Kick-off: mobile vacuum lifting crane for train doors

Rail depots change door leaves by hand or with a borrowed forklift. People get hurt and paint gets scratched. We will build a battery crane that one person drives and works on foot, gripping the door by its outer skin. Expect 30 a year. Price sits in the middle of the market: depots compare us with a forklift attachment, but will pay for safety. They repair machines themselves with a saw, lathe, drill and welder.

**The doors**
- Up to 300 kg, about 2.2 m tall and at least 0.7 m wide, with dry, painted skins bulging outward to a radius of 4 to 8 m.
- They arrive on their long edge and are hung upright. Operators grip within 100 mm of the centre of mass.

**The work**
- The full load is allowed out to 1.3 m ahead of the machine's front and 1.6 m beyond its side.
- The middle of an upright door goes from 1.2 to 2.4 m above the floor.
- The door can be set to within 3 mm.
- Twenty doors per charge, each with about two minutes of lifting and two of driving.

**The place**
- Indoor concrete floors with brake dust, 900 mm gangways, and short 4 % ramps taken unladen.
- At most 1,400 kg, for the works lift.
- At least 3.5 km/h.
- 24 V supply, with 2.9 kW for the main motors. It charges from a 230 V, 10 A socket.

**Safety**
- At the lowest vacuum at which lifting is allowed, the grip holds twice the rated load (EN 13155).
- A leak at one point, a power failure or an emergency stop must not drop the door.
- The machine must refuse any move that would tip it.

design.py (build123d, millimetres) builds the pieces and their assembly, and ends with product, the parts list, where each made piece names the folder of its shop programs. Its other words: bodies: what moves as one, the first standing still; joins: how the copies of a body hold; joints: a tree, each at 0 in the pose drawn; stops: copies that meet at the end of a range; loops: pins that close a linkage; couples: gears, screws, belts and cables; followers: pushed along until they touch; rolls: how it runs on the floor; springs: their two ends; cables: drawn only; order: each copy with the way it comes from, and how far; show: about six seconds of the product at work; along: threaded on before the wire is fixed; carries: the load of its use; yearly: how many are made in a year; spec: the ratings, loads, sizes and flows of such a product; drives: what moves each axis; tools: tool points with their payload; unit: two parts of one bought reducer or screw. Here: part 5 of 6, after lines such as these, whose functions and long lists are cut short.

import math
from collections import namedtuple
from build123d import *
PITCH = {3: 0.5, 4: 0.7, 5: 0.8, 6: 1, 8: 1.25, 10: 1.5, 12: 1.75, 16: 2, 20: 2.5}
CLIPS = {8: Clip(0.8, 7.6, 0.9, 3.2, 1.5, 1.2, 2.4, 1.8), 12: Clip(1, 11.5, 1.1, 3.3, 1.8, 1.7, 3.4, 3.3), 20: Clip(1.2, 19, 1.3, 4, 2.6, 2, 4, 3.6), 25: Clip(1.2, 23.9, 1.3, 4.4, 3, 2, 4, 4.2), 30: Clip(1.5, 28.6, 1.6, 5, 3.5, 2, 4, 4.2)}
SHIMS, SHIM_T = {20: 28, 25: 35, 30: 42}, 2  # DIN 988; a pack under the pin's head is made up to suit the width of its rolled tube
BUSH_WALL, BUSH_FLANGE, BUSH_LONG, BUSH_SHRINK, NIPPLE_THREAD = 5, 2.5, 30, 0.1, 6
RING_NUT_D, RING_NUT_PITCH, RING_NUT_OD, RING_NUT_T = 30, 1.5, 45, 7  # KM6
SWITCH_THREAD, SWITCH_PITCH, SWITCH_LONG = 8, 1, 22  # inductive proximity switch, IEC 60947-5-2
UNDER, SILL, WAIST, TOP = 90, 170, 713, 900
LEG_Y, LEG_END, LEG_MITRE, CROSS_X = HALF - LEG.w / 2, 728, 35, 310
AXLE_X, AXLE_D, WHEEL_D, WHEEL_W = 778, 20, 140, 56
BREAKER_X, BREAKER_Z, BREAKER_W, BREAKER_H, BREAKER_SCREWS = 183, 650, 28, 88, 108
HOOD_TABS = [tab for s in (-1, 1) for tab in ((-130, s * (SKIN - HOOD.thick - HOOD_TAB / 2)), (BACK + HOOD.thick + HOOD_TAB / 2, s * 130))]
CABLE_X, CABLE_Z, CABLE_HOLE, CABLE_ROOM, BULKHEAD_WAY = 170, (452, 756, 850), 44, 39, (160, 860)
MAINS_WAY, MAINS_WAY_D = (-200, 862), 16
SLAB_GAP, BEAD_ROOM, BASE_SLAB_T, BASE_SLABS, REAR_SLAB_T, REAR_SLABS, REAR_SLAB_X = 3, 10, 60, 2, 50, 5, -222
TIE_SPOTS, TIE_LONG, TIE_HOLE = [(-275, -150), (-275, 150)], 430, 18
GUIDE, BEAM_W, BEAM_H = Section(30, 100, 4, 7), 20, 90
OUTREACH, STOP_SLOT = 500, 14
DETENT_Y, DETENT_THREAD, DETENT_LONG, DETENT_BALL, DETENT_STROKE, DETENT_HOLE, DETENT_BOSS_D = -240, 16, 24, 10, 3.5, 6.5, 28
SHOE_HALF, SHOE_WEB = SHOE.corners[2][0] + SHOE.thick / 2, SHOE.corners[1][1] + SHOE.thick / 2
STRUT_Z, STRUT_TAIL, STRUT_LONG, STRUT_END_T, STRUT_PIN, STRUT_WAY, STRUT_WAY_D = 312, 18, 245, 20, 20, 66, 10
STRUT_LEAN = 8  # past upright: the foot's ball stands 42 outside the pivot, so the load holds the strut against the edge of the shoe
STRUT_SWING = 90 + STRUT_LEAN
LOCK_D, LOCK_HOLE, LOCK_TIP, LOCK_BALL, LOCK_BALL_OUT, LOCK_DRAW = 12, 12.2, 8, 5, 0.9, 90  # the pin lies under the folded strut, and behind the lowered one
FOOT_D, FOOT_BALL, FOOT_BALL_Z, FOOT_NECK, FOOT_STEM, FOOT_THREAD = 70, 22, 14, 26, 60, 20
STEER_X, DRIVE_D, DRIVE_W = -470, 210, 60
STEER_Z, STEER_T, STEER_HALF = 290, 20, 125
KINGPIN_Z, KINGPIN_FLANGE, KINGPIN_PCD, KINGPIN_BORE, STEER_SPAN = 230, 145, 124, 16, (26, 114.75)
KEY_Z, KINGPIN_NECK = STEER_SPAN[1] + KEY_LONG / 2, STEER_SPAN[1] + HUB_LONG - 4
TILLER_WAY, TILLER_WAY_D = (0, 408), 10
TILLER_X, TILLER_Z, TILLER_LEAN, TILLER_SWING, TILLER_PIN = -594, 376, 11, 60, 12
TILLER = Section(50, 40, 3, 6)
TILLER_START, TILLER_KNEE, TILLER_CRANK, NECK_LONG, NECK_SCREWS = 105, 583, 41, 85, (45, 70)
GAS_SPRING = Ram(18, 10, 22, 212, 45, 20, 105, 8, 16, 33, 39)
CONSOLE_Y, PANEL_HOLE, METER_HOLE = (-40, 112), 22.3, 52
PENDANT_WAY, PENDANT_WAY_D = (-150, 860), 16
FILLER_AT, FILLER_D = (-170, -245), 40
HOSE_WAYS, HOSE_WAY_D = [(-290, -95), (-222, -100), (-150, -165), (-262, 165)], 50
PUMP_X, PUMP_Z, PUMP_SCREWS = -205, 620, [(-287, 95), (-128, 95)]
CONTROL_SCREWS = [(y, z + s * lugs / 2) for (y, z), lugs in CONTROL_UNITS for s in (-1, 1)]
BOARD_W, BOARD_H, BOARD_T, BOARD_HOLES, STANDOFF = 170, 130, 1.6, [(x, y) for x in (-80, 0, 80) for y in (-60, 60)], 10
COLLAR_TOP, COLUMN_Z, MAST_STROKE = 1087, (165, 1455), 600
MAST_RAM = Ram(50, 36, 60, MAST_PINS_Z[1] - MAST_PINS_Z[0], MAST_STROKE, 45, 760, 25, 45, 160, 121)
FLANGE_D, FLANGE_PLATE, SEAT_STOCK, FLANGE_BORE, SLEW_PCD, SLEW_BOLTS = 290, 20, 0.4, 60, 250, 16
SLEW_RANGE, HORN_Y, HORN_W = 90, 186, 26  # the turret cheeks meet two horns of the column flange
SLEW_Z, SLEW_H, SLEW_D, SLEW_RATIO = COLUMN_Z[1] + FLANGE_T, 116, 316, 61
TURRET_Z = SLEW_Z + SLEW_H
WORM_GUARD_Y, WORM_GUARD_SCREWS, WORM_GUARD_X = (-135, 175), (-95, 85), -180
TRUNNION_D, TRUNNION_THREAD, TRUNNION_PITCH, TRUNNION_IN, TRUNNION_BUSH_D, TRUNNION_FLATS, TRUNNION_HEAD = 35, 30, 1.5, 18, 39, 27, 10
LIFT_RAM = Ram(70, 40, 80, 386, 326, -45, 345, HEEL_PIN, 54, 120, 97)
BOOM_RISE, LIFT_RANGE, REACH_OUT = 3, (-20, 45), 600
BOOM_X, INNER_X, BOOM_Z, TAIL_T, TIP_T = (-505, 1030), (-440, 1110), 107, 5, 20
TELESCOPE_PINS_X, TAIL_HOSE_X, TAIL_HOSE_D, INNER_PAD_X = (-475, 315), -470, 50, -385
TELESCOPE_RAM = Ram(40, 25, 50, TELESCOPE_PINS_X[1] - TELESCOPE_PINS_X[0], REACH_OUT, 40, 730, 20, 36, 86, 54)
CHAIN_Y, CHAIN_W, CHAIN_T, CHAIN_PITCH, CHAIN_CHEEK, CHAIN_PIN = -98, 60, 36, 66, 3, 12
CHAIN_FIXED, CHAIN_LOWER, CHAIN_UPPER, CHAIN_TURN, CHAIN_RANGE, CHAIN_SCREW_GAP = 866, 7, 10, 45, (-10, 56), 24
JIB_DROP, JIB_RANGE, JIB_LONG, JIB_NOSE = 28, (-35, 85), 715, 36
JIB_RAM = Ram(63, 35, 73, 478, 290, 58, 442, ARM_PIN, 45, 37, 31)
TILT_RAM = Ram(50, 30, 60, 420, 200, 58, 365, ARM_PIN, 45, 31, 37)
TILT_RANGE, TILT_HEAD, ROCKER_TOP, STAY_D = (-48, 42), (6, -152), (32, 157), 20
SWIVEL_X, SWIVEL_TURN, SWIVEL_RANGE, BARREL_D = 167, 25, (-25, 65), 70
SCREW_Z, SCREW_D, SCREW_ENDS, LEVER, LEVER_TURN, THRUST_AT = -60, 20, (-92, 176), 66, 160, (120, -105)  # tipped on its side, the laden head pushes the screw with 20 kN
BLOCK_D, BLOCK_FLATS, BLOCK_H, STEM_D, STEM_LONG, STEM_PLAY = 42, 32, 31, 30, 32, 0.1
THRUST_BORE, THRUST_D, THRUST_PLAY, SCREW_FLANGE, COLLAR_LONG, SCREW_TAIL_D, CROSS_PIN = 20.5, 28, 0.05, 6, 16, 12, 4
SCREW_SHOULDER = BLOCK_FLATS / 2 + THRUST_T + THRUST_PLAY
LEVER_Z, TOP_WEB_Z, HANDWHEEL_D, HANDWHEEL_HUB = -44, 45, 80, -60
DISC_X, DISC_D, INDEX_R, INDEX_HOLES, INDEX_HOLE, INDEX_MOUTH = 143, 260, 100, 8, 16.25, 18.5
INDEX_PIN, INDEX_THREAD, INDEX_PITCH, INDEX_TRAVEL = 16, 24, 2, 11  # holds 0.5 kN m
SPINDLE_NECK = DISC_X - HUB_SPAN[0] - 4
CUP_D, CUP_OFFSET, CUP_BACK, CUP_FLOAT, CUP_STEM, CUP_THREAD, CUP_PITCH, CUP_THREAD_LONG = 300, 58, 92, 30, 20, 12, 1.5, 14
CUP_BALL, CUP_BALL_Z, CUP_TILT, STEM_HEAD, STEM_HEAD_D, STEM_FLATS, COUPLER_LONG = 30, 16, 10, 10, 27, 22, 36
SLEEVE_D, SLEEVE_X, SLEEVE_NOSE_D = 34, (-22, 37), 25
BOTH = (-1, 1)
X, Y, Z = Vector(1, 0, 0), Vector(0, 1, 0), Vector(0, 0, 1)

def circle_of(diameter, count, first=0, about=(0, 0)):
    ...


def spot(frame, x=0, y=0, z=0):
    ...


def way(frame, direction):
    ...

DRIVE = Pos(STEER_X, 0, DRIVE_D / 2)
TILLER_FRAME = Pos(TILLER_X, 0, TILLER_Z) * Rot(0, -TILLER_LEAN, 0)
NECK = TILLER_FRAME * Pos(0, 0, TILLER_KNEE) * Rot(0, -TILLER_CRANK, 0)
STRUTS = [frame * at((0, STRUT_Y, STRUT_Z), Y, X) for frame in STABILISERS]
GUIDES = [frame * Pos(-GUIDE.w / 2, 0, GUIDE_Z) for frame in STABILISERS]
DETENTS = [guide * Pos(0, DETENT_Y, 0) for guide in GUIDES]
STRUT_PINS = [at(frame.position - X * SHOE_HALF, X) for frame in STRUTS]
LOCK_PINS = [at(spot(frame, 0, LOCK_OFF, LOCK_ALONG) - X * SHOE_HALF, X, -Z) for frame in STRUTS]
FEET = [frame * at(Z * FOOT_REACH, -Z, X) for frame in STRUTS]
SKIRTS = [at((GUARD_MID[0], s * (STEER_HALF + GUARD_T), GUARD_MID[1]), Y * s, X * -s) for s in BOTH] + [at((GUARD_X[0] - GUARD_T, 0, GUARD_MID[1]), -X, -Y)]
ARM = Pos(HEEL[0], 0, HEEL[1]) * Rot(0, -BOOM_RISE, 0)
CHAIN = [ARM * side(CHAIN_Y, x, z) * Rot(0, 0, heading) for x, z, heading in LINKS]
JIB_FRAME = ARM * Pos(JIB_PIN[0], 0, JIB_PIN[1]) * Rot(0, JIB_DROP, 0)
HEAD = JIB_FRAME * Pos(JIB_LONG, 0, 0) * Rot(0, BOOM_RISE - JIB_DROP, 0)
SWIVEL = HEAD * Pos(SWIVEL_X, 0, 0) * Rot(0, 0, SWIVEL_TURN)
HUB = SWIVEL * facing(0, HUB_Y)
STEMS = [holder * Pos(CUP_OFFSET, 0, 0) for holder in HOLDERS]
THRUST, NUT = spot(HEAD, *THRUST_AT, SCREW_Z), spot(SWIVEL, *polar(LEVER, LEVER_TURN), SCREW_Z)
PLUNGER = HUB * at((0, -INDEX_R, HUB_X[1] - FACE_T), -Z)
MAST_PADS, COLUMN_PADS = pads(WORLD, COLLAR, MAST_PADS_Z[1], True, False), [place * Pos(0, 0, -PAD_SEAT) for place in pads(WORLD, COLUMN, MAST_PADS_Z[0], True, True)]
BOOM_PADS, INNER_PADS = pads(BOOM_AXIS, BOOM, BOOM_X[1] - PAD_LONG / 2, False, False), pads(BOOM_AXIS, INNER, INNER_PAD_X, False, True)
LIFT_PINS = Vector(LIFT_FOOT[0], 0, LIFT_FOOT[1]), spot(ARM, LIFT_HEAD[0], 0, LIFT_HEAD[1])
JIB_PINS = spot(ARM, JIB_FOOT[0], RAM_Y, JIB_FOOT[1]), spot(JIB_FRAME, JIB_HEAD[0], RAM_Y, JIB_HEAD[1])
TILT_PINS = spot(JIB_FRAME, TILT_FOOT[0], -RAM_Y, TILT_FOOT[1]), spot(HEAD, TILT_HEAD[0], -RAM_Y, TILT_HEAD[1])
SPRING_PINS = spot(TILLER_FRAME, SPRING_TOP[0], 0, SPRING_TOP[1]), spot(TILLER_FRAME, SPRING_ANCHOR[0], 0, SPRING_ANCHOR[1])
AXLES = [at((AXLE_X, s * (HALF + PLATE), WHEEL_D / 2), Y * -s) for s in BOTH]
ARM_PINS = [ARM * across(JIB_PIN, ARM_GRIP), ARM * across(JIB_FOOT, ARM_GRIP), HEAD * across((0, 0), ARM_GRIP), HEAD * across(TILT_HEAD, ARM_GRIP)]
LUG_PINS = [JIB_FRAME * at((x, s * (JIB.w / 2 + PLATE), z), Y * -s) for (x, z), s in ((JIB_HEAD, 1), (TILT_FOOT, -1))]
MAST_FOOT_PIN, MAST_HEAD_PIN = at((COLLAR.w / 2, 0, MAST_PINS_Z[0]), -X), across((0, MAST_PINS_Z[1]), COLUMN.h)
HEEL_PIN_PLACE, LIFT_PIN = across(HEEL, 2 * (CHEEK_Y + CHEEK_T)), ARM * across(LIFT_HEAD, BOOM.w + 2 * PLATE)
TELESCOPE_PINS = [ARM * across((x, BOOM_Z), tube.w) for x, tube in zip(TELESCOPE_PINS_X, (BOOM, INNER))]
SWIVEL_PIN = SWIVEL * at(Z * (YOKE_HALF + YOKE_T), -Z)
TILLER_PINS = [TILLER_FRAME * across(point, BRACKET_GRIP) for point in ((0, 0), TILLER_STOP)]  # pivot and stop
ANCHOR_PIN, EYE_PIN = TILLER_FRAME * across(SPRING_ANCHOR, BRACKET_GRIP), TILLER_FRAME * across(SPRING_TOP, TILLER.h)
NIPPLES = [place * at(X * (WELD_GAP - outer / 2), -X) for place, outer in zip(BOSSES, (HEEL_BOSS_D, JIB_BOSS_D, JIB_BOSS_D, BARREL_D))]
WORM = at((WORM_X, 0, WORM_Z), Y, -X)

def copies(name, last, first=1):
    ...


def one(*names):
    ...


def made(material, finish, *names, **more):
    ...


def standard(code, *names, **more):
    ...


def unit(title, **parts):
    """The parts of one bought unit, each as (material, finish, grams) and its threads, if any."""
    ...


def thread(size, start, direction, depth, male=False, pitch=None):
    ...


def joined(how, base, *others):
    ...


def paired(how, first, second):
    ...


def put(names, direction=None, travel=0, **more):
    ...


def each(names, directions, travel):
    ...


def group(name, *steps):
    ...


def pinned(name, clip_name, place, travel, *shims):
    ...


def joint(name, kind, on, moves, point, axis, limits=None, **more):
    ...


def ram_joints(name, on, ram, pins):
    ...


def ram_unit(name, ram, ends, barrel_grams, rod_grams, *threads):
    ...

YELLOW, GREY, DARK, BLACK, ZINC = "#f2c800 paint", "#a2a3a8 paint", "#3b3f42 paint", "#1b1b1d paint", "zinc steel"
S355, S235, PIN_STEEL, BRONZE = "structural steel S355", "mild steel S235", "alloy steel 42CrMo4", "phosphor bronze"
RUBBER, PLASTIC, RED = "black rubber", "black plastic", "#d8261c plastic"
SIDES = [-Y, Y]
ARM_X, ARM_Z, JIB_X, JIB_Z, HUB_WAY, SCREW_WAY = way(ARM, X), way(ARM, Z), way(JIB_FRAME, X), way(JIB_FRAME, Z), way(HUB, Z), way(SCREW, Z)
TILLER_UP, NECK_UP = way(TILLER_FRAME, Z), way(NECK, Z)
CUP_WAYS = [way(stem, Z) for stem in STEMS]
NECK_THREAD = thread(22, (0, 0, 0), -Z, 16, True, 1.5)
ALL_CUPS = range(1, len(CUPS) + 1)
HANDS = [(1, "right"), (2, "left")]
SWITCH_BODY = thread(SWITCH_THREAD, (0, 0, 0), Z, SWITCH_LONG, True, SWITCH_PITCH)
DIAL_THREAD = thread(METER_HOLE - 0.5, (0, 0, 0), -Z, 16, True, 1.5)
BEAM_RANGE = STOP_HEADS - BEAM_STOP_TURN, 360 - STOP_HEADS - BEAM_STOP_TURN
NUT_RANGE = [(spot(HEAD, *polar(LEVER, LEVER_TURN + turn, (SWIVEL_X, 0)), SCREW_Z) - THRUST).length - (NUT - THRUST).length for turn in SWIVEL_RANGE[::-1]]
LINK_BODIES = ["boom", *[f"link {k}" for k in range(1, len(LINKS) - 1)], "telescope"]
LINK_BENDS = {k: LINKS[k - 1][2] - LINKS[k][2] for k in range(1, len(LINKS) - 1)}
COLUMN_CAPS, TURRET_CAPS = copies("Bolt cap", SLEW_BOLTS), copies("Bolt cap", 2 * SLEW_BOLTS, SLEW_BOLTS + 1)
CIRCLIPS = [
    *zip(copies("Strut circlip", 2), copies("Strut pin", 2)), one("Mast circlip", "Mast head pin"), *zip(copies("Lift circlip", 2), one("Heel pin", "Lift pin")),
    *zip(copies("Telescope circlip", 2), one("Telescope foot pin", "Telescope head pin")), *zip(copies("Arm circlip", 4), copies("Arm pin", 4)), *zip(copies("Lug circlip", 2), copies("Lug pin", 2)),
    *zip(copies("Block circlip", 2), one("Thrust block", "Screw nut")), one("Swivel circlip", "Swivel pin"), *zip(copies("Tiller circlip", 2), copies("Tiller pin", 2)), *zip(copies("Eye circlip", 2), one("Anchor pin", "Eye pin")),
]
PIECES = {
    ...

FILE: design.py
    **made(PIN_STEEL, ZINC, "Trunnion pin", threads=[thread(TRUNNION_THREAD, Z * TRUNNION_IN, -Z, TRUNNION_IN - 3, True, TRUNNION_PITCH)]),
    **made(PIN_STEEL, ZINC, "Cup stem", threads=[thread(CUP_THREAD, Z * end, Z * s, CUP_THREAD_LONG + 1, pitch=CUP_PITCH) for s, end in zip(BOTH, (CUP_BACK, SLEEVE_X[0] - STEM_HEAD))]),
    **made(PIN_STEEL, "blackened steel", "Kingpin", threads=[thread(RING_NUT_D, Z * (KINGPIN_NECK + 16), -Z, 12, True, RING_NUT_PITCH)]),
    **made(PIN_STEEL, "blackened steel", "Spindle", threads=[thread(RING_NUT_D, Z * (SPINDLE_NECK + 14), -Z, 10, True, RING_NUT_PITCH)]),
    **made(PIN_STEEL, "blackened steel", "Mast head pin"),
    **made(PIN_STEEL, ZINC, "Swivel screw", threads=[thread(SCREW_D, Z * SCREW_ENDS[1], -Z, SCREW_ENDS[1] - SCREW_SHOULDER + 3, True)]),
    **made("steel C45", ZINC, "Screw collar", threads=[thread(SCREW_D, Z * -COLLAR_LONG / 2, Z, COLLAR_LONG)]),
    **made(BRONZE, "bronze", "Screw nut", threads=[thread(SCREW_D, (-BLOCK_FLATS / 2, 0, SCREW_Z - LEVER_Z), X, BLOCK_FLATS)]),
    **made(BRONZE, "bronze", "Collar pad", "Mouth pad", "Heel bush", "Arm bush"),
    **made("acetal (POM)", PLASTIC, "Heel pad", "Glide"),
    **made("rubber NR", RUBBER, "Guard skirt"),
    **made("stainless steel 304", "stainless steel", "Cup spring"),
    **made("FR4", "green plastic", "Relay board"),
    **standard("ISO4762 M3x6", "Board screw"),
    **standard("ISO4762 M5x8", "Control screw"),
    **standard("ISO4762 M5x10", "Sensor screw"),
    **standard("ISO4762 M5x35", "Pipe clamp screw"),
    **standard("ISO4762 M5x45", "Tail valve screw", "Jib valve screw"),
    **standard("ISO4762 M6x10", "Shelf screw", "Strap screw"),
    **standard("ISO4762 M8x12", "Stop screw"),
    **standard("ISO4762 M8x20", "Guard screw", "Valve screw"),
    **standard("ISO4762 M8x30", "Housing screw"),
    **standard("ISO4762 M8x65", "Clamp screw", finish="blackened steel"),
    **standard("ISO4762 M10x10", "Disc stop"),
    **standard("ISO4762 M10x12", "Face stop"),
    **standard("ISO4762 M10x16", "Steering stop"),
    **standard("ISO4762 M10x20", "Disc screw"),
    **standard("ISO4762 M10x25", "Pump screw"),
    **standard("ISO4762 M12x30", "Guide screw"),
    **standard("ISO4762 M12x40", "Column bolt", "Turret bolt"),
    **standard("ISO7380 M4x8", "Breaker screw", finish=YELLOW),
    **standard("ISO7380 M5x8", "Cradle screw", "Tray screw"),
    **standard("ISO7380 M6x8", "Panel screw", finish=YELLOW),
    **standard("ISO7380 M6x10", "Tab screw", finish=YELLOW),
    **standard("ISO7380 M6x10", "Chain screw"),

    **standard("ISO7380 M6x12", "Skirt screw", "Hood screw", "Worm guard screw", "Tow screw", "Tail screw"),
    **standard("ISO7380 M6x16", "Neck screw", "Rail screw", "Deck screw"),
    **standard("ISO10642 M6x16", "Heel pad screw"),
    **standard("ISO10642 M6x18", "Collar screw", finish=YELLOW),
    **standard("ISO10642 M6x16", "Band screw", finish=GREY),
    **standard("ISO4017 M8x12", "Keeper screw"),
    **standard("ISO4017 M10x25", "Drive screw"),
    **standard("ISO4017 M12x25", "Steering bolt"),
    **standard("ISO7040 M16", "Tie nut"),
    **standard("ISO4032 M6", "Earth nut"),
    **standard(f"ROD M16x{TIE_LONG}", "Tie rod"),
    **unit("slotted spring pin ISO 8752 4 x 24, heavy duty, 11.24 kN", Cross_pin=("spring steel", "oiled spring steel", 1.4)),
    **unit("grease nipple M6, DIN 71412 A, straight", Grease_nipple=("steel", ZINC, 3, thread(NIPPLE_THREAD, (0, 0, 0), -Z, 5.5, True))),
    **unit("screw plug DIN908 M8x1, steel, hexagon socket 4", Screw_plug=(S235, ZINC, 5, thread(SWITCH_THREAD, (0, 0, 0), -Z, 8, True, SWITCH_PITCH))),
    **unit("levelling foot 70 with ball joint, M20 x 60 stud, steel, 30 kN", Screw_foot=("steel C45", ZINC, 260, thread(FOOT_THREAD, Z * (FOOT_NECK + FOOT_STEM), -Z, FOOT_STEM, True)), Foot_pad=("steel C45", ZINC, 360)),
    **unit("detent pin 12 x 80 with sprung ball, steel", Lock_pin=("alloy steel 42CrMo4", ZINC, 95), Lock_ball=("hardened steel", "hardened steel", 0.5)),
    **unit("inductive proximity switch M8x1 x 22, 24 V PNP, normally open", Strut_switch=("stainless steel", "stainless steel", 12, SWITCH_BODY)),
    **unit("inductive proximity switch M8x1 x 22, 24 V PNP, normally closed", Reach_switch=("stainless steel", "stainless steel", 12, SWITCH_BODY)),
    **unit("inductive proximity switch M8x1 x 22, 24 V PNP, normally open, flexible lead", Tiller_switch=("stainless steel", "stainless steel", 12, SWITCH_BODY)),
    **unit("weld stud M6 x 12, ISO 13918 PT, steel 4.8, copper plated", Earth_stud=(S235, "copper plated steel", 2.3, thread(6, Z * 2, Z, 10, True))),
    **unit("ring terminal M6, 2.5 mm2", Earth_lug=("copper", "tin", 1)),
    **unit("ball plunger M16 x 24, slot, steel, nylon locking patch, 50 to 110 N", Detent_body=("mild steel", "blackened steel", 29, thread(DETENT_THREAD, (0, 0, 0), -Z, DETENT_LONG, True)), Detent_ball=("hardened steel", "hardened steel", 4)),
    **unit("wrapped plain bush ISO 3547, 35 x 39 x 12, steel backed, PTFE lined", Trunnion_bush=("steel", "bronze", 21)),
    **{f"{name} shim": {"bought": f"shim rings DIN 988 {shaft} x {SHIMS[shaft]}, a pack of about {SHIM_T}", "material": "steel", "finish": "steel"} for name, shaft in (("Telescope", 20), ("Mast", 25), ("Lift", 30))},
    **{name: {"bought": f"shaft circlip DIN 471 {shaft} x {CLIPS[shaft].thick}, groove {CLIPS[shaft].groove} x {CLIPS[shaft].slot}", "material": "spring steel", "finish": "blackened spring steel", "flexible": True} for shaft, names in (
        (8, ["Eye circlip"]), (12, ["Tiller circlip"]), (20, ["Strut circlip", "Telescope circlip"]), (25, ["Mast circlip", "Arm circlip", "Lug circlip", "Swivel circlip"]), (30, ["Lift circlip", "Block circlip"])) for name in names},
    **unit("shaft nut KM6, M30x1.5", Ring_nut=("steel", "steel", 45, thread(RING_NUT_D, (0, 0, 0), Z, RING_NUT_T, pitch=RING_NUT_PITCH))),
    **unit("tab washer MB6, DIN 5406", Tab_washer=("steel", "steel", 8)),
    **unit("ball thrust bearing 51104, 20 x 35 x 10", Thrust_race=("bearing steel 100Cr6", "ground steel", 15), Thrust_balls=("bearing steel 100Cr6", "ground steel", 22)),
    **unit("parallel key DIN 6885 A 10 x 8 x 22", Parallel_key=("steel C45", "steel", 12)),
    **unit("hexagon standoff M3 x 10, male and female", Standoff=("brass", "brass", 2, thread(3, (0, 0, 0), -Z, 6, True), thread(3, Z * STANDOFF, -Z, 7))),
    **unit("taper roller bearing 30208, 40 x 80 x 19.75", Steering_bearing_cup=("bearing steel 100Cr6", "ground steel", 139), Steering_bearing_cone=("bearing steel 100Cr6", "ground steel", 281)),
    **unit("taper roller bearing 30207, 35 x 72 x 18.25", Hub_bearing_cup=("bearing steel 100Cr6", "ground steel", 110), Hub_bearing_cone=("bearing steel 100Cr6", "ground steel", 215)),
    **unit("radial shaft seal 50 x 80 x 7, NBR", Steering_seal=("rubber NBR", RUBBER, 35)),
    **{f"{name} grommet": {"bought": f"rubber grommet for a {hole} mm hole", "material": "rubber EPDM", "finish": RUBBER} for name, hole in (
        ("Hood", HOSE_WAY_D), ("Pendant", PENDANT_WAY_D), ("Tiller", TILLER_WAY_D), ("Tail", TAIL_HOSE_D), ("Strut", STRUT_WAY_D), ("Partition", CABLE_HOLE), ("Bulkhead", CABLE_HOLE), ("Mains", MAINS_WAY_D))},
    **unit("push-on cap for an M12 socket head, PE", Bolt_cap=("HDPE", "#d9d04a plastic", 3)),
    **unit("push-in end cap 72, NBR", Hub_cap=("rubber NBR", RUBBER, 25)),
    **unit("polyurethane load wheel 140 x 56, bore 20, ball-bearing, cast iron, 1000 kg", Wheel_centre=("cast iron", DARK, 2100), Wheel_tread=("polyurethane", "#4a3424 rubber", 310), Wheel_bearings=("bearing steel", "steel", 250)),
    **unit("motor wheel 210 x 60, 24 V 0.7 kW, 25:1 gearbox, spring-applied brake, 150 N m, cable channel in its flange", Drive_gear_case=("cast iron", GREY, 11000, *[thread(10, (x, y, KINGPIN_Z - DRIVE_D / 2), -Z, 14) for x, y in circle_of(KINGPIN_PCD, 4, 45)]),
           Drive_motor=("steel", BLACK, 3000), Drive_hub=("cast iron", DARK, 6000), Drive_tyre=("polyurethane", "#a05a26 rubber", 900)),
    **unit("tiller head 24 V with butterfly throttle, horn and emergency reverse button", Tiller_head=("PA6-GF30", PLASTIC, 1300, *[thread(6, (TILLER.wall - TILLER.w / 2, 0, z - NECK_LONG), X, 16) for z in NECK_SCREWS]),
           Butterfly=("PA6", "#13947c plastic", 30), Belly_button=("PA6", RED, 70)),
    **unit("gas spring 10/22 with sleeved eyes, stroke 45, length 257, 1100 N", Gas_spring_tube=("mild steel S235", BLACK, 170), Gas_spring_rod=("steel C35", "chrome", 130)),
    **unit("traction battery block 6 V 180 Ah, sealed AGM lead-acid", Battery=("PP", "dark grey plastic", 31000)),
    **unit("hydraulic power pack 24 V 2.2 kW, 2 cm3 gear pump, 18 MPa relief valve, return filter, 10 L tank", Pump_block=("aluminium", "aluminium", 4500), Pump_motor=("steel", BLACK, 10000),
           Oil_tank=("HDPE", "white plastic", 9000, thread(FILLER_D, (FILLER_AT[0] - PUMP_X, FILLER_AT[1], TOP + 20 - PUMP_Z), -Z, 18, True, 2))),
    **unit("filler breather cap M40x2", Filler_cap=("steel", ZINC, 90, thread(FILLER_D, (0, 0, 0), Z, 18, pitch=2))),
    **unit("sectional valve bank, five 4/3 solenoid sections with flow controls, and an inlet section with dump valve and two-speed flow regulator, 24 V 1.2 A, 15 L/min, 18 MPa", Valve_bank=("steel", ZINC, 11000)),
    **unit("battery charger 230 V 6 A in, with mains fuse, thermal cut-out and drive inhibit contact, 24 V 25 A out", Charger=("aluminium", "aluminium", 2200)),
    **unit("diaphragm vacuum pump 24 V 70 W, 30 L/min, -85 kPa", Vacuum_pump=("aluminium", BLACK, 2000)),
    **unit("vacuum reservoir 0.7 L with check valve, filter and water trap, bistable grip valve 24 V, and vacuum switch at -75 kPa", Vacuum_reservoir=("aluminium", "aluminium", 750)),
    **unit("vacuum gauge 52 mm, 0 to -100 kPa, with red and green fields", Vacuum_gauge=("ABS", PLASTIC, 90, DIAL_THREAD)),
    **unit("panel sounder 22 mm, 24 V, with its own cell, sounds when its feed fails", Sounder=("PA6", PLASTIC, 45, NECK_THREAD)),
    **unit("traction controller 24 V 90 A with brake output", Traction_controller=("aluminium", BLACK, 900)),
    **unit("DC contactor 24 V coil, 200 A", Contactor=("PA6-GF30", PLASTIC, 450)),
    **unit("strip fuse 160 A and blade fuse 15 A in one holder", Fuse_holder=("PA6-GF30", PLASTIC, 150)),
    **unit("clip-on battery post fuse block, 40 A and 10 A", Post_fuses=("PA6-GF30", PLASTIC, 70)),
    **unit("DC circuit breaker 24 V, 175 A main or 32 A charge", Breaker=("PA6-GF30", PLASTIC, 220, *[thread(4, (0, s * BREAKER_SCREWS / 2, 0), -Z, 10) for s in BOTH]), Breaker_lever=("PA6", RED, 8)),
    **unit("wired pendant 24 V, ten two-step keys, diverter and grip keys, two sunk release keys and emergency stop", Pendant=("PP", "#f5d31a plastic", 900), Pendant_keys=("rubber", RUBBER, 60),
           Pendant_release=("PA6", RED, 3), Pendant_stop=("PA6", RED, 10), Pendant_gland=("rubber", RUBBER, 25)),
    **unit("mushroom stop switch 22 mm, 24 V 10 A, twist release, 2 NC", Stop_button=("PA6", RED, 70, NECK_THREAD)),
    **unit("battery isolator switch 22 mm, 24 V 250 A", Isolator=("PA6", RED, 140, NECK_THREAD)),
    **unit("key switch 22 mm, two positions, 1 NO", Key_switch=("zinc", "chrome", 70, NECK_THREAD)),
    **unit("panel inlet 22 mm, 230 V 10 A, two poles and earth, with cap", Mains_socket=("PA6", "grey plastic", 50, NECK_THREAD)),
    **unit("charge and hour meter 52 mm, 24 V", Charge_meter=("ABS", PLASTIC, 110, DIAL_THREAD)),
    **unit("ring nut of a 52 mm meter", Meter_ring=("ABS", PLASTIC, 10, thread(METER_HOLE - 0.5, (0, 0, 0), Z, 8, pitch=1.5))),
    **unit("panel nut M22x1.5", Panel_nut=("brass", ZINC, 8, thread(22, (0, 0, 0), Z, 4, pitch=1.5))),
    **ram_unit("Mast", MAST_RAM, "cross tubes for 25 mm pins", 8500, 10300),
    **ram_unit("Lift", LIFT_RAM, "trunnion block M30x1.5, cross tube for a 30 mm pin, pressure transducer 4-20 mA", 7500, 5500,
               *[thread(TRUNNION_THREAD, Y * s * LIFT_RAM.foot_w / 2, Y * -s, TRUNNION_IN + 2, pitch=TRUNNION_PITCH) for s in BOTH]),
    **ram_unit("Telescope", TELESCOPE_RAM, "cross tubes for 20 mm pins", 5200, 3300),
    **ram_unit("Jib", JIB_RAM, "eyes for 25 mm pins", 5000, 3700),
    **ram_unit("Tilt", TILT_RAM, "eyes for 25 mm pins", 4200, 2500),
    **unit("slewing drive: four-point ball ring, 61:1 self-locking worm gearbox, 50 cm3 orbital motor with relief valves set for 1.2 kN m at the ring, and cam switch with a changeover contact and an end contact for each side",
           Slew_housing=("cast iron", "#6d7369 paint", 24000, *[thread(12, (x, y, 0), Z, 26) for x, y in circle_of(SLEW_PCD, SLEW_BOLTS)], *[thread(6, (WORM_GUARD_X, y, SLEW_H), -Z, 12) for y in WORM_GUARD_SCREWS]),
           Slew_ring=("alloy steel 42CrMo4", "steel", 15000, *[thread(12, (x, y, SLEW_H), -Z, 26) for x, y in circle_of(SLEW_PCD, SLEW_BOLTS)]),
           Slew_worm=("steel", "steel", 2800), Worm_cap=("steel", ZINC, 150), Slew_motor=("cast iron", "#5a5f52 paint", 5000), Slew_switch=("PA6", "#6f7f92 plastic", 110)),
    **unit("energy chain link 60 x 36, pitch 66", Chain_link=("PA6-GF30", "#26282a plastic", 55)),
    **unit("energy chain end link 60 x 36, with M6 inserts", Chain_foot=("PA6-GF30", "#26282a plastic", 65, *[thread(6, (CHAIN_PITCH / 2, t * CHAIN_T / 2, s * CHAIN_SCREW_GAP / 2), Y * -t, 7) for s in BOTH for t in BOTH])),
    **unit("twin pipe clamp, 10 mm", Pipe_clamp=("PP", "#1d3532 plastic", 35)),
    **unit("cutting-ring union DIN 2353, 10 L", Pipe_union=("steel", ZINC, 60)),
    **unit("double counterbalance valve G1/4, 21 MPa", Tail_valve=("aluminium", "aluminium", 700)),
    **unit("6/2 solenoid diverter valve 24 V, G1/4, 21 MPa", Jib_valve=("steel", ZINC, 1400)),
    **unit("inclination sensor 24 V, 4-20 mA", Angle_sensor=("aluminium", BLACK, 120)),
    **unit("solid handwheel 80, bore 12", Handwheel=("bakelite", PLASTIC, 130)),
    **unit("heavy-duty index plunger M24x2, pin 16, travel 11, no rest position", Plunger_body=("steel", ZINC, 90, thread(INDEX_THREAD, (0, 0, 0), -Z, 26, True, INDEX_PITCH)), Plunger_pin=("steel pin with a PA6 knob", PLASTIC, 75)),
    **unit("thin nut ISO 8675 M24x2", Plunger_nut=("steel", ZINC, 60, thread(INDEX_THREAD, (0, 0, 0), Z, 12, pitch=INDEX_PITCH))),
    **unit("vacuum suction cup 300, aluminium with EPDM seal, on a sealed, self-centring ball joint of 10 degrees each way, hollow M12x1.5 stud",
           Cup_stud=("steel", ZINC, 130, thread(CUP_THREAD, (0, 0, 0), -Z, CUP_THREAD_LONG, True, CUP_PITCH)), Cup_plate=("aluminium", "#c9c6c0 paint", 1500), Cup_seal=("rubber EPDM", "#4b4c4e rubber", 350)),
    **unit("quick coupler M12x1.5 for 8 mm vacuum hose", Cup_coupler=("aluminium", RED, 20, thread(CUP_THREAD, (0, 0, 0), -Z, 9, True, CUP_PITCH))),
}

BODIES = {
    "chassis": one("Floor plate"),
    **{f"{hand} wheel": [f"Wheel centre-{k}", f"Wheel tread-{k}", f"Wheel bearings-{k}"] for k, hand in HANDS},
    **{f"{hand} outrigger": [f"{name}-{k}" for name in ("Outrigger beam", "Outrigger shoe", "Shoe packer", "Stop screw", "Strut pin", "Strut circlip")] + [f"Glide-{k + 2}"] for k, hand in HANDS},
    **{f"{hand} strut": [f"{name}-{k}" for name in ("Strut", "Strut end", "Strut switch", "Strut grommet")] for k, hand in HANDS},
    **{f"{hand} {body}": [f"{name}-{k}"] for k, hand in HANDS for body, name in (("foot", "Screw foot"), ("pad", "Foot pad"), ("lock", "Lock pin"), ("lock ball", "Lock ball"), ("detent", "Detent ball"))},
    "steering": one("Kingpin", "Parallel key", "Drum hub", "Drum", "Drum lug", "Tab washer-1", "Ring nut-1", "Drive gear case", "Drive motor", "Tiller grommet", "Tiller switch", "Screw plug", "Anchor pin", "Eye circlip-1")
    + copies("Steering bearing cone", 2) + copies("Drive screw", 4) + copies("Tiller lug", 2) + copies("Tiller pin", 2) + copies("Tiller circlip", 2),
    "drive wheel": one("Drive hub", "Drive tyre"),
    "tiller": one("Tiller tube", "Tiller neck", "Tiller head", "Belly button", "Eye pin", "Eye circlip-2") + copies("Tiller foot", 2) + copies("Butterfly", 2) + copies("Neck screw", 2),
    "gas spring barrel": one("Gas spring tube"),
    "gas spring rod": one("Gas spring rod"),
    "mast": one("Column", "Column flange", "Mast rod", "Mast head pin", "Mast shim", "Mast circlip", "Slew housing", "Worm cap", "Slew motor", "Slew switch", "Worm guard") + copies("Heel pad", 4) + copies("Heel pad screw", 8) + copies("Worm guard screw", 2) + copies("Column bolt", SLEW_BOLTS) + COLUMN_CAPS,
    "worm": one("Slew worm"),
    "turret": one("Turret base", "Slew ring", "Turret web", "Tie bar", "Heel pin", "Lift circlip-1") + copies("Turret cheek", 2) + copies("Turret bolt", SLEW_BOLTS) + TURRET_CAPS + copies("Trunnion bush", 2),
    "lift barrel": one("Lift barrel") + copies("Trunnion pin", 2),
    "lift rod": one("Lift rod"),
    "boom": one("Outer boom", "Tail plate", "Tail grommet", "Heel boss", "Grease nipple-1", "Lift pin", "Lift shim", "Lift circlip-2", "Chain tray", "Chain foot-1", "Tail valve", "Angle sensor", "Telescope barrel", "Telescope foot pin", "Telescope shim-1", "Telescope circlip-1")
    + [copy for name in ("Mouth band", "Tail tab", "Tail screw", "Heel lug", "Heel bush", "Lift lug", "Chain screw", "Oil pipe", "Pipe clamp", "Pipe clamp screw", "Tail valve screw", "Sensor screw") for copy in copies(name, 2)]
    + copies("Tray screw", 3) + copies("Pipe union", 4) + copies("Mouth pad", 4) + copies("Band screw", 8),
    "telescope": one("Inner boom", "Tip plate", "Tow arm", "Valve hanger", "Jib valve", "Telescope rod", "Telescope head pin", "Telescope shim-2", "Telescope circlip-2", "Eye spacer-1", "Chain foot-2")
    + copies("Knuckle cheek", 2) + copies("Jib valve screw", 2) + copies("Arm pin", 2) + copies("Arm circlip", 2) + copies("Heel pad", 8, 5) + copies("Heel pad screw", 16, 9) + copies("Tow screw", 2),
    **{name: [f"Chain link-{k}"] for k, name in enumerate(LINK_BODIES[1:-1], 1)},
    "jib": one("Jib tube", "Jib outer lug", "Jib inner lug", "Tilt outer lug", "Tilt inner lug") + copies("Jib boss", 2) + copies("Grease nipple", 3, 2) + copies("Arm bush", 4) + copies("Lug pin", 2) + copies("Lug circlip", 2)
    + copies("Jib pipe", 2) + copies("Pipe union", 8, 5) + copies("Pipe clamp", 4, 3) + copies("Pipe clamp screw", 4, 3),
    "jib barrel": one("Jib barrel"),
    "jib rod": one("Jib rod"),
    "tilt barrel": one("Tilt barrel"),
    "tilt rod": one("Tilt rod"),
    "head": one("Yoke back", "Yoke top", "Yoke bottom", "Stem boss-1", "Rocker stay", "Swivel pin", "Swivel circlip", "Eye spacer-2") + copies("Rocker", 2) + copies("Arm pin", 4, 3) + copies("Arm circlip", 4, 3),
    "thrust block": one("Thrust block", "Block circlip-1") + copies("Thrust race", 2),
    "screw": one("Swivel screw", "Screw collar", "Handwheel") + copies("Thrust balls", 2) + copies("Cross pin", 3),
    "screw nut": one("Screw nut", "Block circlip-2"),
    "carrier": one("Swivel barrel", "Grease nipple-4", "Swivel lever", "Stem boss-2", "Swivel web", "Face plate", "Face stop", "Hub", "Hub cap", "Plunger body", "Plunger nut") + copies("Arm bush", 6, 5) + copies("Hub bearing cup", 2),
    "plunger": one("Plunger pin"),
    "beam": one("Spindle", "Index disc", "Disc stop", "Suction bar", "Tab washer-2", "Ring nut-2") + copies("Hub bearing cone", 2) + copies("Bar cap", 2) + copies("Clamp screw", 16)
    + [copy for name in ("Disc screw", "Cup holder", "Cup clamp", "Cup sleeve") for copy in copies(name, 4)],
    **{f"stem {k}": [f"Cup stem-{k}", f"Cup stud-{k}", f"Cup coupler-{k}", f"Cup spring-{k}"] for k in ALL_CUPS},
    **{f"cup {k}": [f"Cup plate-{k}", f"Cup seal-{k}"] for k in ALL_CUPS},
}

# Welds are MAG, and the earth studs are shot on; bushes, bearing cups, glides, caps and seals are pressed
JOINS = [
    *joined("weld", "Floor plate", "Collar", "Bulkhead", "Rim", *copies("Leg", 2), *copies("Partition", 2)),
    *joined("weld", "Bulkhead", "Collar", "Rim", "Rear shell", "Post-1", "Post-4", *copies("Leg", 2), *copies("Partition", 2)),
    *joined("weld", "Collar", *copies("Partition", 2), *copies("Control rail", 2)),
    *joined("weld", "Cross member", *copies("Leg", 2), *copies("Partition", 2)),
    *joined("weld", "Leg-1", "Fork plate-1", "Fork plate-2", "Post-2"),
    *joined("weld", "Leg-2", "Fork plate-3", "Fork plate-4", "Post-3"),
    *joined("weld", "Fork cap-1", *copies("Fork plate", 2)),
    *joined("weld", "Fork cap-2", *copies("Fork plate", 4, 3)),
    *joined("weld", "Partition-1", *copies("Shelf", 3)),
    *joined("weld", "Partition-2", *copies("Shelf", 6, 4)),
    *paired("weld", copies("Battery frame", 4), one("Shelf-1", "Shelf-2", "Shelf-4", "Shelf-5")),
    *joined("weld", "Rear shell", "Rim", "Nose skirt"),
    *joined("weld", "Nose skirt", "Nose lid"),
    *joined("weld", "Guide tube-2", "Guide tube-1", *copies("Guide packer", 4)),
    *paired("press", copies("Glide", 4), copies("Guide tube", 2) + copies("Outrigger beam", 2)),
    *paired("weld", copies("Guide tube", 2), copies("Detent boss", 2)),
    *paired("weld", copies("Outrigger beam", 2), copies("Shoe packer", 2)),
    *paired("weld", copies("Shoe packer", 2), copies("Outrigger shoe", 2)),
    *paired("weld", copies("Strut", 2), copies("Strut end", 2)),
    *joined("weld", "Steering plate", "Steering back"),
    *joined("press", "Steering housing", "Steering seal", *copies("Steering bearing cup", 2)),
    *joined("weld", "Drum", "Drum hub", "Drum lug", *copies("Tiller lug", 2)),
    *joined("weld", "Guard bar", *copies("Guard side", 2)),
    *joined("weld", "Tiller tube", "Tiller neck", *copies("Tiller foot", 2)),
    *joined("weld", "Hood skirt", "Earth stud-1", *copies("Hood tab", len(HOOD_TABS))),
    *joined("weld", "Bulkhead", "Earth stud-2"),
    *joined("weld", "Hood lid", "Console cover"),
    *joined("weld", "Console cover", *copies("Console side", 2)),
    *joined("clamp", "Battery-3", "Post fuses"),
    *joined("rests", "Pendant cradle", "Pendant"),
    *joined("weld", "Column", "Column flange"),
    *paired("press", COLUMN_CAPS + TURRET_CAPS, copies("Column bolt", SLEW_BOLTS) + copies("Turret bolt", SLEW_BOLTS)),
    *joined("weld", "Turret base", "Turret web", *copies("Turret cheek", 2)),
    *joined("weld", "Turret web", *copies("Turret cheek", 2)),
    *joined("weld", "Tie bar", *copies("Turret cheek", 2)),
    *joined("weld", "Outer boom", *copies("Mouth band", 2), *copies("Tail tab", 2), *copies("Heel lug", 2), *copies("Lift lug", 2)),
    *joined("weld", "Heel boss", *copies("Heel lug", 2)),
    *paired("press", copies("Trunnion bush", 2), copies("Turret cheek", 2)),
    *joined("press", "Heel boss", *copies("Heel bush", 2)),
    *[[tube, clamp, "clamp"] for name, first in (("Oil pipe", 1), ("Jib pipe", 3)) for tube in copies(name, 2) for clamp in copies("Pipe clamp", first + 1, first)],
    *paired("crimp", copies("Pipe union", 8), copies("Oil pipe", 2) * 2 + copies("Jib pipe", 2) * 2),  # the union nut drives a cutting ring into the pipe
    *joined("weld", "Inner boom", "Tip plate", "Tow arm"),
    *joined("weld", "Tip plate", *copies("Knuckle cheek", 2)),
    *joined("weld", "Knuckle cheek-1", "Valve hanger"),
    *joined("weld", "Jib tube", "Jib outer lug", "Jib inner lug", "Tilt outer lug", "Tilt inner lug", *copies("Jib boss", 2)),
    *paired("press", copies("Arm bush", 6), [boss_name for boss_name in one("Jib boss-1", "Jib boss-2", "Swivel barrel") for _ in BOTH]),
    *joined("weld", "Yoke back", "Yoke top", "Yoke bottom", *copies("Rocker", 2)),
    *paired("weld", copies("Stem boss", 2), one("Yoke bottom", "Swivel lever")),
    *joined("weld", "Rocker stay", *copies("Rocker", 2)),
    *joined("weld", "Swivel barrel", "Swivel lever", "Swivel web"),
    *joined("weld", "Face plate", "Hub", "Swivel lever", "Swivel web"),
    *joined("press", "Hub", "Hub cap", *copies("Hub bearing cup", 2)),
    *joined("press", "Swivel screw", *copies("Cross pin", 3)),
    *joined("weld", "Suction bar", "Index disc", *copies("Bar cap", 2)),
    *paired("weld", copies("Cup holder", 4), copies("Cup sleeve", 4)),
    *[[clip_name, pin_name, "snap"] for clip_name, pin_name in CIRCLIPS],
]


def stabiliser_joints(k, hand, out):
    """The beam is pulled out, the lock pin drawn, the strut swung down and pinned again, and the foot screwed to the floor."""
    beam, strut, lock, foot = (f"{hand} {name}" for name in ("outrigger", "strut", "lock", "foot"))
    return [
        joint(beam, "slide", "chassis", beam, GUIDES[k - 1].position, out, (0, OUTREACH), holds_by=[f"Detent ball-{k}", f"Outrigger beam-{k}"]),
        joint(f"{hand} detent", "slide", "chassis", f"{hand} detent", spot(DETENTS[k - 1], z=GUIDE.h / 2), Z, (-1.5, 2)),
        joint(lock, "slide", beam, lock, LOCK_PINS[k - 1].position, -X, (0, LOCK_DRAW), after={beam: OUTREACH}, comes_out=True, holds_by=[f"Lock ball-{k}", f"Outrigger shoe-{k}"]),
        joint(f"{lock} ball", "slide", lock, f"{lock} ball", spot(LOCK_PINS[k - 1], z=2 * SHOE_HALF + LOCK_BALL / 2), Z, (0, LOCK_BALL_OUT + 0.2)),
        joint(strut, "hinge", beam, strut, STRUTS[k - 1].position, way(STRUTS[k - 1], -X), (0, STRUT_SWING), after={beam: OUTREACH, lock: LOCK_DRAW}, holds_by=[f"Lock pin-{k}", f"Strut-{k}"]),
        joint(foot, "screw", strut, foot, FEET[k - 1].position, -out, (0, 360 * FOOT_STEM / PITCH[FOOT_THREAD]), pitch=PITCH[FOOT_THREAD], after={beam: OUTREACH}, comes_out=True),
        joint(f"{hand} pad", "ball", foot, f"{hand} pad", FEET[k - 1].position, -out, (-STRUT_LEAN - 4, STRUT_LEAN + 4), after={beam: OUTREACH}, slack=True),
    ]


JOINTS = [
    joint("right wheel", "hinge", "chassis", "right wheel", (AXLE_X, -LEG_Y, WHEEL_D / 2), Y),
    joint("left wheel", "hinge", "chassis", "left wheel", (AXLE_X, LEG_Y, WHEEL_D / 2), Y),
    joint("steering", "hinge", "chassis", "steering", (STEER_X, 0, STEER_Z), Z, (-90, 90), holds_by="hand"),
    joint("travel", "hinge", "steering", "drive wheel", DRIVE.position, Y),
    joint("tiller", "hinge", "steering", "tiller", TILLER_FRAME.position, -Y, (0, TILLER_SWING)),
    *ram_joints("gas spring", "tiller", GAS_SPRING, SPRING_PINS),
    *[part for (k, hand), out in zip(HANDS, SIDES) for part in stabiliser_joints(k, hand, out)],
    joint("mast", "slide", "chassis", "mast", (0, 0, COLLAR_TOP), Z, (0, MAST_STROKE)),
    joint("slew", "hinge", "mast", "turret", (0, 0, TURRET_Z), Z, (-SLEW_RANGE, SLEW_RANGE)),
    joint("worm", "hinge", "mast", "worm", WORM.position, Y),
    joint("lift", "hinge", "turret", "boom", ARM.position, -Y, [angle - BOOM_RISE for angle in LIFT_RANGE]),
    *ram_joints("lift", "turret", LIFT_RAM, LIFT_PINS),
    joint("telescope", "slide", "boom", "telescope", spot(ARM, BOOM_X[1], 0, BOOM_Z), ARM_X, (0, REACH_OUT)),
    *[joint(LINK_BODIES[k], "hinge", LINK_BODIES[k - 1], LINK_BODIES[k], CHAIN[k].position, Y, ((CHAIN_RANGE[0] if k > 1 else 0) - bent, CHAIN_RANGE[1] - bent), limp=True) for k, bent in LINK_BENDS.items()],
    joint("jib", "hinge", "telescope", "jib", JIB_FRAME.position, -Y, JIB_RANGE),
    *ram_joints("jib", "telescope", JIB_RAM, JIB_PINS),
    joint("tilt", "hinge", "jib", "head", HEAD.position, -Y, TILT_RANGE),
    *ram_joints("tilt", "jib", TILT_RAM, TILT_PINS),
    joint("swivel", "hinge", "head", "carrier", SWIVEL.position, Z, [angle - SWIVEL_TURN for angle in SWIVEL_RANGE], holds_by=one("Swivel screw", "Screw nut")),
    joint("thrust block", "hinge", "head", "thrust block", THRUST, Z),
    joint("handwheel", "hinge", "thrust block", "screw", THRUST, SCREW_WAY),
    joint("screw nut", "slide", "thrust block", "screw nut", NUT, SCREW_WAY, (math.floor(NUT_RANGE[0]), math.ceil(NUT_RANGE[1]))),
    joint("index pin", "slide", "carrier", "plunger", PLUNGER.position, -HUB_WAY, (0, INDEX_TRAVEL)),
    joint("beam", "hinge", "carrier", "beam", spot(HUB, z=DISC_X), HUB_WAY, BEAM_RANGE, after={"index pin": INDEX_TRAVEL}, holds_by=one("Plunger pin", "Index disc")),
    *[joint(f"stem {k}", "slide", "beam", f"stem {k}", stem.position, -out, (0, CUP_FLOAT)) for k, stem, out in zip(ALL_CUPS, STEMS, CUP_WAYS)],
    *[joint(f"cup {k}", "ball", f"stem {k}", f"cup {k}", spot(stem, z=CUP_BACK + CUP_BALL_Z), out, (-CUP_TILT, CUP_TILT), holds_by=[f"Cup stud-{k}", f"Cup plate-{k}"]) for k, stem, out in zip(ALL_CUPS, STEMS, CUP_WAYS)],
]


def stabiliser_steps(k, out):
    return [
        group(f"strut {k}", put(f"Strut-{k}"), put(f"Strut end-{k}", -out, 40), put([f"Strut switch-{k}", f"Strut grommet-{k}"], Z, 30), put([f"Screw foot-{k}", f"Foot pad-{k}"], -out, 70)),
        group(f"stabiliser {k}", put(f"Outrigger shoe-{k}"), put(f"Shoe packer-{k}", -out, 90), put(f"Outrigger beam-{k}", -out, 90), put(f"Glide-{k + 2}", Z, 15), put(f"@strut {k}", -Z, 90),
              *pinned(f"Strut pin-{k}", f"Strut circlip-{k}", STRUT_PINS[k - 1], 100), put([f"Lock pin-{k}", f"Lock ball-{k}"], -X, 100)),
        put(f"@stabiliser {k}", out, 700), put(f"Stop screw-{k}", way(GUIDES[k - 1], -X), 45),
    ]


def pad_steps(names, screws, places, slid=None, **more):
    """Four pads with their screws: laid on from outside, or slid into the gap at a tube's mouth."""
    steps = []
    for k, place in enumerate(places):
        out = way(place, -Z if slid else Z)
        steps += [put(names[k], slid or out, 115 if slid else 30, **more), put(screws[2 * k : 2 * k + 2], out, 30)]
    return steps


def cup_steps(k, out):
    return [
        group(f"holder {k}", put(f"Cup holder-{k}"), put(f"Cup sleeve-{k}", out, 30)),
        put(f"@holder {k}", out, 80), put(f"Cup clamp-{k}", -out, 30), put(copies("Clamp screw", 4 * k, 4 * k - 3), -out, 80),
        put(f"Cup stem-{k}", -out, 150), put(f"Cup spring-{k}", out, 90), put([f"Cup stud-{k}", f"Cup plate-{k}", f"Cup seal-{k}"], out, 50), put(f"Cup coupler-{k}", -out, 20),
    ]


def pipe_steps(name, tubes, first, along):
    """Each clamp is two halves that close round the pipes"""
    clamps, unions = copies("Pipe clamp", first + 1, first), copies("Pipe union", 2 * first + 2, 2 * first - 1)
    return [
        group(name, put(tubes[0]), put(clamps[1], -along, 400), put(clamps[0], -along, 130), put(tubes[1], -along, 430), put(unions[:2], -along, 30), put(unions[2:], along, 30)),
        put(f"@{name}", -Y, 40), put(copies("Pipe clamp screw", first + 1, first), -Y, 60),
    ]


OVER_THE_FRONT = [list(Z * 100), list(X * 400)]
RUN_OUT = {name: list(ARM_X * 200) for name in one("Inner boom", "Tip plate", "Tow arm", "Valve hanger", "Jib valve", "Telescope barrel", "Telescope rod", "Telescope head pin", "Telescope shim-2", "Telescope circlip-2")
           + copies("Knuckle cheek", 2) + copies("Jib valve screw", 2) + copies("Heel pad", 8, 5) + copies("Heel pad screw", 16, 9)}
ORDER = [
    # Chassis weldment
    put("Floor plate"), put("Collar", Z, 60), put("Bulkhead", -X, 300), put("Rim", -X, 300), *each(copies("Leg", 2), SIDES, 100), put("Cross member", Z, 120), *each(copies("Partition", 2), (Z, Z), 1100),
    put(copies("Fork plate", 4), X, 200), put(copies("Fork cap", 2), Z, 120), put(copies("Control rail", 2), X, 200), put(copies("Shelf", 3), -Y, 300), put(copies("Shelf", 6, 4), Y, 300), put(copies("Battery frame", 2), -Y, 300), put(copies("Battery frame", 4, 3), Y, 300),
    put(copies("Post", 2), -Y, 60), put(copies("Post", 4, 3), Y, 60), put("Rear shell", -X, 300), put("Nose skirt", -X, 60), put("Nose lid", -X, 240), put("Earth stud-2", X, 20),
    put(copies("Partition grommet", 6)[::2], -Y, 20), put(copies("Partition grommet", 6)[1::2], Y, 20), put([*copies("Bulkhead grommet", 2), "Mains grommet"], X, 20),
    # Mast cylinder, wheels, steering and tiller
    put(["Mast barrel", "Mast rod"], Z, 1050), put("Mast foot pin", path=[list(X * 200), *OVER_THE_FRONT]), put("Keeper plate-3", path=OVER_THE_FRONT), put("Keeper screw-3", path=[list(X * 20), *OVER_THE_FRONT]),
    *each(copies("Base slab", BASE_SLABS), [Z] * BASE_SLABS, 850),
    *[step for k, place in zip((1, 2), AXLES) for step in (put([f"Wheel centre-{k}", f"Wheel tread-{k}", f"Wheel bearings-{k}"], -Z, 120), put(f"Axle-{k}", way(place, -Z), 100),
                                                     put(f"Keeper plate-{k}", Z, 25), put(f"Keeper screw-{k}", way(place, -Z), 20))],
    group("motor wheel", put(["Drive gear case", "Drive motor", "Drive hub", "Drive tyre"]), put("Kingpin", Z, 30), put(copies("Drive screw", 4), Z, 40)),
    group("drum", put("Drum"), put("Drum hub", Z, 100), put("Drum lug", -Z, 20), put(copies("Tiller lug", 2), -X, 30), put("Tiller grommet", -X, 20), put("Tiller switch", Y, 30), put("Screw plug", -Y, 20)),
    group("tiller", put("Tiller tube"), put("Tiller neck", NECK_UP, 40), *each(copies("Tiller foot", 2), SIDES, 30), put(["Gas spring tube", "Gas spring rod"], -TILLER_UP, 160), *pinned("Eye pin", "Eye circlip-2", EYE_PIN, 60),
          put(["Tiller head", "Belly button", *copies("Butterfly", 2)], NECK_UP, 80), put(copies("Neck screw", 2), way(NECK, -X), 30)),
    group("steering", put("Steering plate"), put("Steering back", Z, 30), put("Steering housing", -Z, 90), put(copies("Housing screw", 6), -Z, 50), put(copies("Steering stop", 2), Z, 50),
          put(["Steering bearing cup-1", "Steering bearing cone-1"], -Z, 50), put("Steering seal", -Z, 30), put(["Steering bearing cup-2", "Steering bearing cone-2"], Z, 50),
          put("@motor wheel", -Z, 180), put("Parallel key", X, 30), put("@drum", Z, 130), put("Tab washer-1", Z, 70), put("Ring nut-1", Z, 70),
          put("@tiller", TILLER_UP, 120), *pinned("Tiller pin-1", "Tiller circlip-1", TILLER_PINS[0], 90), *pinned("Anchor pin", "Eye circlip-1", ANCHOR_PIN, 90), *pinned("Tiller pin-2", "Tiller circlip-2", TILLER_PINS[1], 90)),
    put("@steering", -X, 260), put(copies("Steering bolt", 4), X, 50),
    group("guard", put("Guard bar"), put(copies("Guard side", 2), X, 30)),
    put("@guard", -X, 300), put(copies("Guard screw", 2), -Y, 40), put(copies("Guard screw", 4, 3), Y, 40),
    *[step for k, place in enumerate(SKIRTS, 1) for step in (put(f"Guard skirt-{k}", way(place, Z), 30), put(f"Skirt strip-{k}", way(place, Z), 30), put(copies("Skirt screw", 3 * k, 3 * k - 2), way(place, Z), 30))],
    # Stabilisers, counterweight, supply and controls
    group("guides", put("Guide tube-2"), put("Guide tube-1", -X, 30), put(copies("Guide packer", 4), X, 30), put(copies("Detent boss", 2), Z, 30), put(copies("Reach switch", 2), Z, 30),
          *[put(f"Glide-{k}", path=[list(Z * 10), list(out * 30)]) for k, out in zip((1, 2), SIDES)]),
    put("@guides", Z, 600), put(copies("Guide screw", 4), X, 40), *stabiliser_steps(1, -Y), *stabiliser_steps(2, Y), *[put([f"Detent body-{k}", f"Detent ball-{k}"], Z, 40) for k in (1, 2)],
    *each(copies("Rear slab", REAR_SLABS), [Z] * REAR_SLABS, 700),
    put("Pump plate", Z, 450), put(copies("Tie rod", 2), Z, 460), put(copies("Tie nut", 2), Z, 40),
    put(["Pump block", "Pump motor", "Oil tank"], Z, 450), put(copies("Pump screw", 2), Z, 220), put("Valve bank", Z, 200), put(copies("Valve screw", 4), -X, 40),
    put(copies("Battery", 2), -Y, 300), put(copies("Battery", 4, 3), Y, 300), put("Post fuses", path=[list(Z * 18), list(Y * 250)]),
    *[step for first, out in ((1, -Y), (3, Y)) for step in (put(copies("Battery strap", first + 1, first), out, 300), put(copies("Strap screw", first + 1, first), Z, 30), put(copies("Strap screw", first + 5, first + 4), out, 30))],
    put("Earth lug-2", X, 20), put("Earth nut-2", X, 20), put(["Charger", "Vacuum pump"], Z, 150), put(copies("Shelf screw", 4), Z, 100),
    group("controls", put("Control plate"), put(["Traction controller", "Fuse holder", *copies("Contactor", 2), *copies("Vacuum reservoir", 2)], X, 30), put(copies("Control screw", len(CONTROL_SCREWS)), X, 90),
          put(copies("Standoff", len(BOARD_HOLES)), X, 30), put("Relay board", X, 30), put(copies("Board screw", len(BOARD_HOLES)), X, 30)),
    put("@controls", X, 200), put(copies("Rail screw", 4), X, 130),
    # Column, slewing drive and turret
    group("column", put("Column"), put("Column flange", Z, 30), *pad_steps(copies("Heel pad", 4), copies("Heel pad screw", 8), COLUMN_PADS)),
    put("@column", Z, 1300), *pinned("Mast head pin", "Mast circlip", MAST_HEAD_PIN, 180, "Mast shim"), *pad_steps(copies("Collar pad", 4), copies("Collar screw", 8), MAST_PADS, Z),
    put(["Slew housing", "Slew ring", "Slew worm", "Worm cap", "Slew motor", "Slew switch"], Z, 100), *[put(copies(name, k + 4, k + 1), -Z, 60) for name in ("Column bolt", "Bolt cap") for k in range(0, SLEW_BOLTS, 4)], put("Worm guard", Z, 50), put(copies("Worm guard screw", 2), Z, 30),
    group("turret", put("Turret base"), put("Turret web", Z, 30), put(copies("Turret cheek", 2), Z, 320), put("Tie bar", -Y, 220), *each(copies("Trunnion bush", 2), SIDES, 20)),
    put("@turret", Z, 320), put(copies("Turret bolt", SLEW_BOLTS), Z, 60), put(TURRET_CAPS, Z, 60),
    put(["Lift barrel", "Lift rod"], X, 200), *each(copies("Trunnion pin", 2), SIDES, 60),

    # Boom
    group("inner boom", put("Inner boom"), put("Tip plate", ARM_X, 30), put(copies("Knuckle cheek", 2), ARM_X, 30), put(["Tow arm", "Valve hanger"], -Y, 30),
          put(["Telescope barrel", "Telescope rod"], -ARM_X, 820), *pad_steps(copies("Heel pad", 8, 5), copies("Heel pad screw", 16, 9), INNER_PADS), *pinned("Telescope head pin", "Telescope circlip-2", TELESCOPE_PINS[1], 100, "Telescope shim-2"), put("Jib valve", -Y, 30), put(copies("Jib valve screw", 2), -Y, 60)),
    group("boom", put("Outer boom"), *each(copies("Mouth band", 2), (ARM_Z, -ARM_Z), 160), put(copies("Tail tab", 2), -ARM_X, 30), put(copies("Heel lug", 2), -ARM_Z, 30), put("Heel boss", -Y, 140), *each(copies("Lift lug", 2), SIDES, 30), *each(copies("Heel bush", 2), SIDES, 50), put("Grease nipple-1", -ARM_X, 20), put("Tail grommet", -ARM_Z, 20),
          put("@inner boom", ARM_X, 1600), *pad_steps(copies("Mouth pad", 4), copies("Band screw", 8), BOOM_PADS, ARM_X, aside=RUN_OUT), *pinned("Telescope foot pin", "Telescope circlip-1", TELESCOPE_PINS[0], 130, "Telescope shim-1"),
          put("Tail plate", -ARM_X, 30), put(copies("Tail screw", 2), -ARM_X, 30)),
    put("@boom", ARM_Z, 200), *pinned("Heel pin", "Lift circlip-1", HEEL_PIN_PLACE, 180), *pinned("Lift pin", "Lift circlip-2", LIFT_PIN, 150, "Lift shim"),
    put("Chain tray", -Y, 40), put(copies("Tray screw", 3), -Y, 100), put(copies("Chain foot", 2), -Y, 100), put(copies("Chain screw", 2) + copies("Tow screw", 2), -ARM_Z, 50),
    *[put(name, in_place="opened") for name in copies("Chain link", len(LINK_BENDS))],  # each link's cheeks spring over the pins of the last
    *pipe_steps("boom pipes", copies("Oil pipe", 2), 1, ARM_X), put("Tail valve", -Y, 40), put(copies("Tail valve screw", 2), -Y, 60), put("Angle sensor", Y, 30), put(copies("Sensor screw", 2), Y, 40),
    # Jib
    group("jib", put("Jib tube"), put(copies("Jib boss", 2), -Y, 120), put(["Jib inner lug", "Tilt inner lug"], -JIB_Z, 30), put("Jib outer lug", Y, 30), put("Tilt outer lug", -Y, 30), put(["Arm bush-1", "Arm bush-3"], -Y, 50), put(["Arm bush-2", "Arm bush-4"], Y, 50),
          *each(copies("Grease nipple", 3, 2), (-JIB_X, JIB_X), 30)),
    put("@jib", JIB_X, 150), *pinned("Arm pin-1", "Arm circlip-1", ARM_PINS[0], 150),
    put(["Jib barrel", "Jib rod"], -JIB_Z, 150), put("Eye spacer-1", -ARM_Z, 120), *pinned("Arm pin-2", "Arm circlip-2", ARM_PINS[1], 150), *pinned("Lug pin-1", "Lug circlip-1", LUG_PINS[0], 80),
    # Head
    group("yoke", put("Yoke back"), put(["Yoke top", "Yoke bottom"], X, 30), put("Stem boss-1", -Z, 30), put(copies("Rocker", 2), -X, 30), put("Rocker stay", -Y, 160)),
    group("carrier", put("Swivel barrel"), put("Swivel lever", -Z, 70), put("Stem boss-2", Z, 30), put("Swivel web", Z, 60), put("Face plate", HUB_WAY, 30), put("Hub", HUB_WAY, 110), put("Arm bush-5", -Z, 50), put("Arm bush-6", Z, 50),
          put(["Hub bearing cup-1", "Hub bearing cone-1"], -HUB_WAY, 36), put(["Hub bearing cup-2", "Hub bearing cone-2"], HUB_WAY, 50), put("Face stop", HUB_WAY, 30), put("Spindle", HUB_WAY, 110), put("Tab washer-2", -HUB_WAY, 40), put("Ring nut-2", -HUB_WAY, 40), put("Hub cap", -HUB_WAY, 12),
          put(["Plunger body", "Plunger pin"], -HUB_WAY, 60), put("Plunger nut", HUB_WAY, 30), put("Grease nipple-4", way(NIPPLES[3], Z), 20), put("Screw nut", -Z, 70), put("Block circlip-2", Z, 12)),
    put("@yoke", X, 150), *pinned("Arm pin-3", "Arm circlip-3", ARM_PINS[2], 150),
    put(["Tilt barrel", "Tilt rod"], -JIB_Z, 150), put("Eye spacer-2", -Z, 70), *pinned("Arm pin-4", "Arm circlip-4", ARM_PINS[3], 150), *pinned("Lug pin-2", "Lug circlip-2", LUG_PINS[1], 80),
    *pipe_steps("jib pipes", copies("Jib pipe", 2), 3, JIB_X),
    put("Thrust block", Z, 50), put("@carrier", X, 200), *pinned("Swivel pin", "Swivel circlip", SWIVEL_PIN, 210),
    put("Block circlip-1", -Z, 12), *[put([f"Thrust race-{k}", f"Thrust balls-{k}"], SCREW_WAY * s, 20) for k, s in zip((1, 2), BOTH)], put("Screw collar", Z, 200),
    put("Swivel screw", -SCREW_WAY, 220), put("Handwheel", -SCREW_WAY, 50), *each(copies("Cross pin", 2), [Z] * 2, 200), put("Cross pin-3", path=[list(Z * 30), list(Y * 150)]),
    group("bar", put("Suction bar"), put("Index disc", -HUB_WAY, 30), put("Disc stop", -HUB_WAY, 30), put("Bar cap-1", -Z, 30), put("Bar cap-2", Z, 30)),
    put("@bar", HUB_WAY, 40), put(copies("Disc screw", 4), HUB_WAY, 80), *[step for k, out in zip(ALL_CUPS, CUP_WAYS) for step in cup_steps(k, out)],
    # Covers
    group("hood", put("Console cover"), put("Console side-1", -Y, 30), put("Console side-2", Y, 30), put("Hood lid", -Z, 30), put(copies("Hood grommet", len(HOSE_WAYS)), Z, 20),
          put(["Stop button", "Isolator"], Z, 60), put(["Key switch", "Charge meter"], -X, 60), put(copies("Panel nut", 2), -Z, 60), put(["Panel nut-3", "Meter ring-1"], X, 55)),
    put("@hood", Z, 250), put(copies("Hood screw", 4), Z, 30), put("Filler cap", Z, 40),
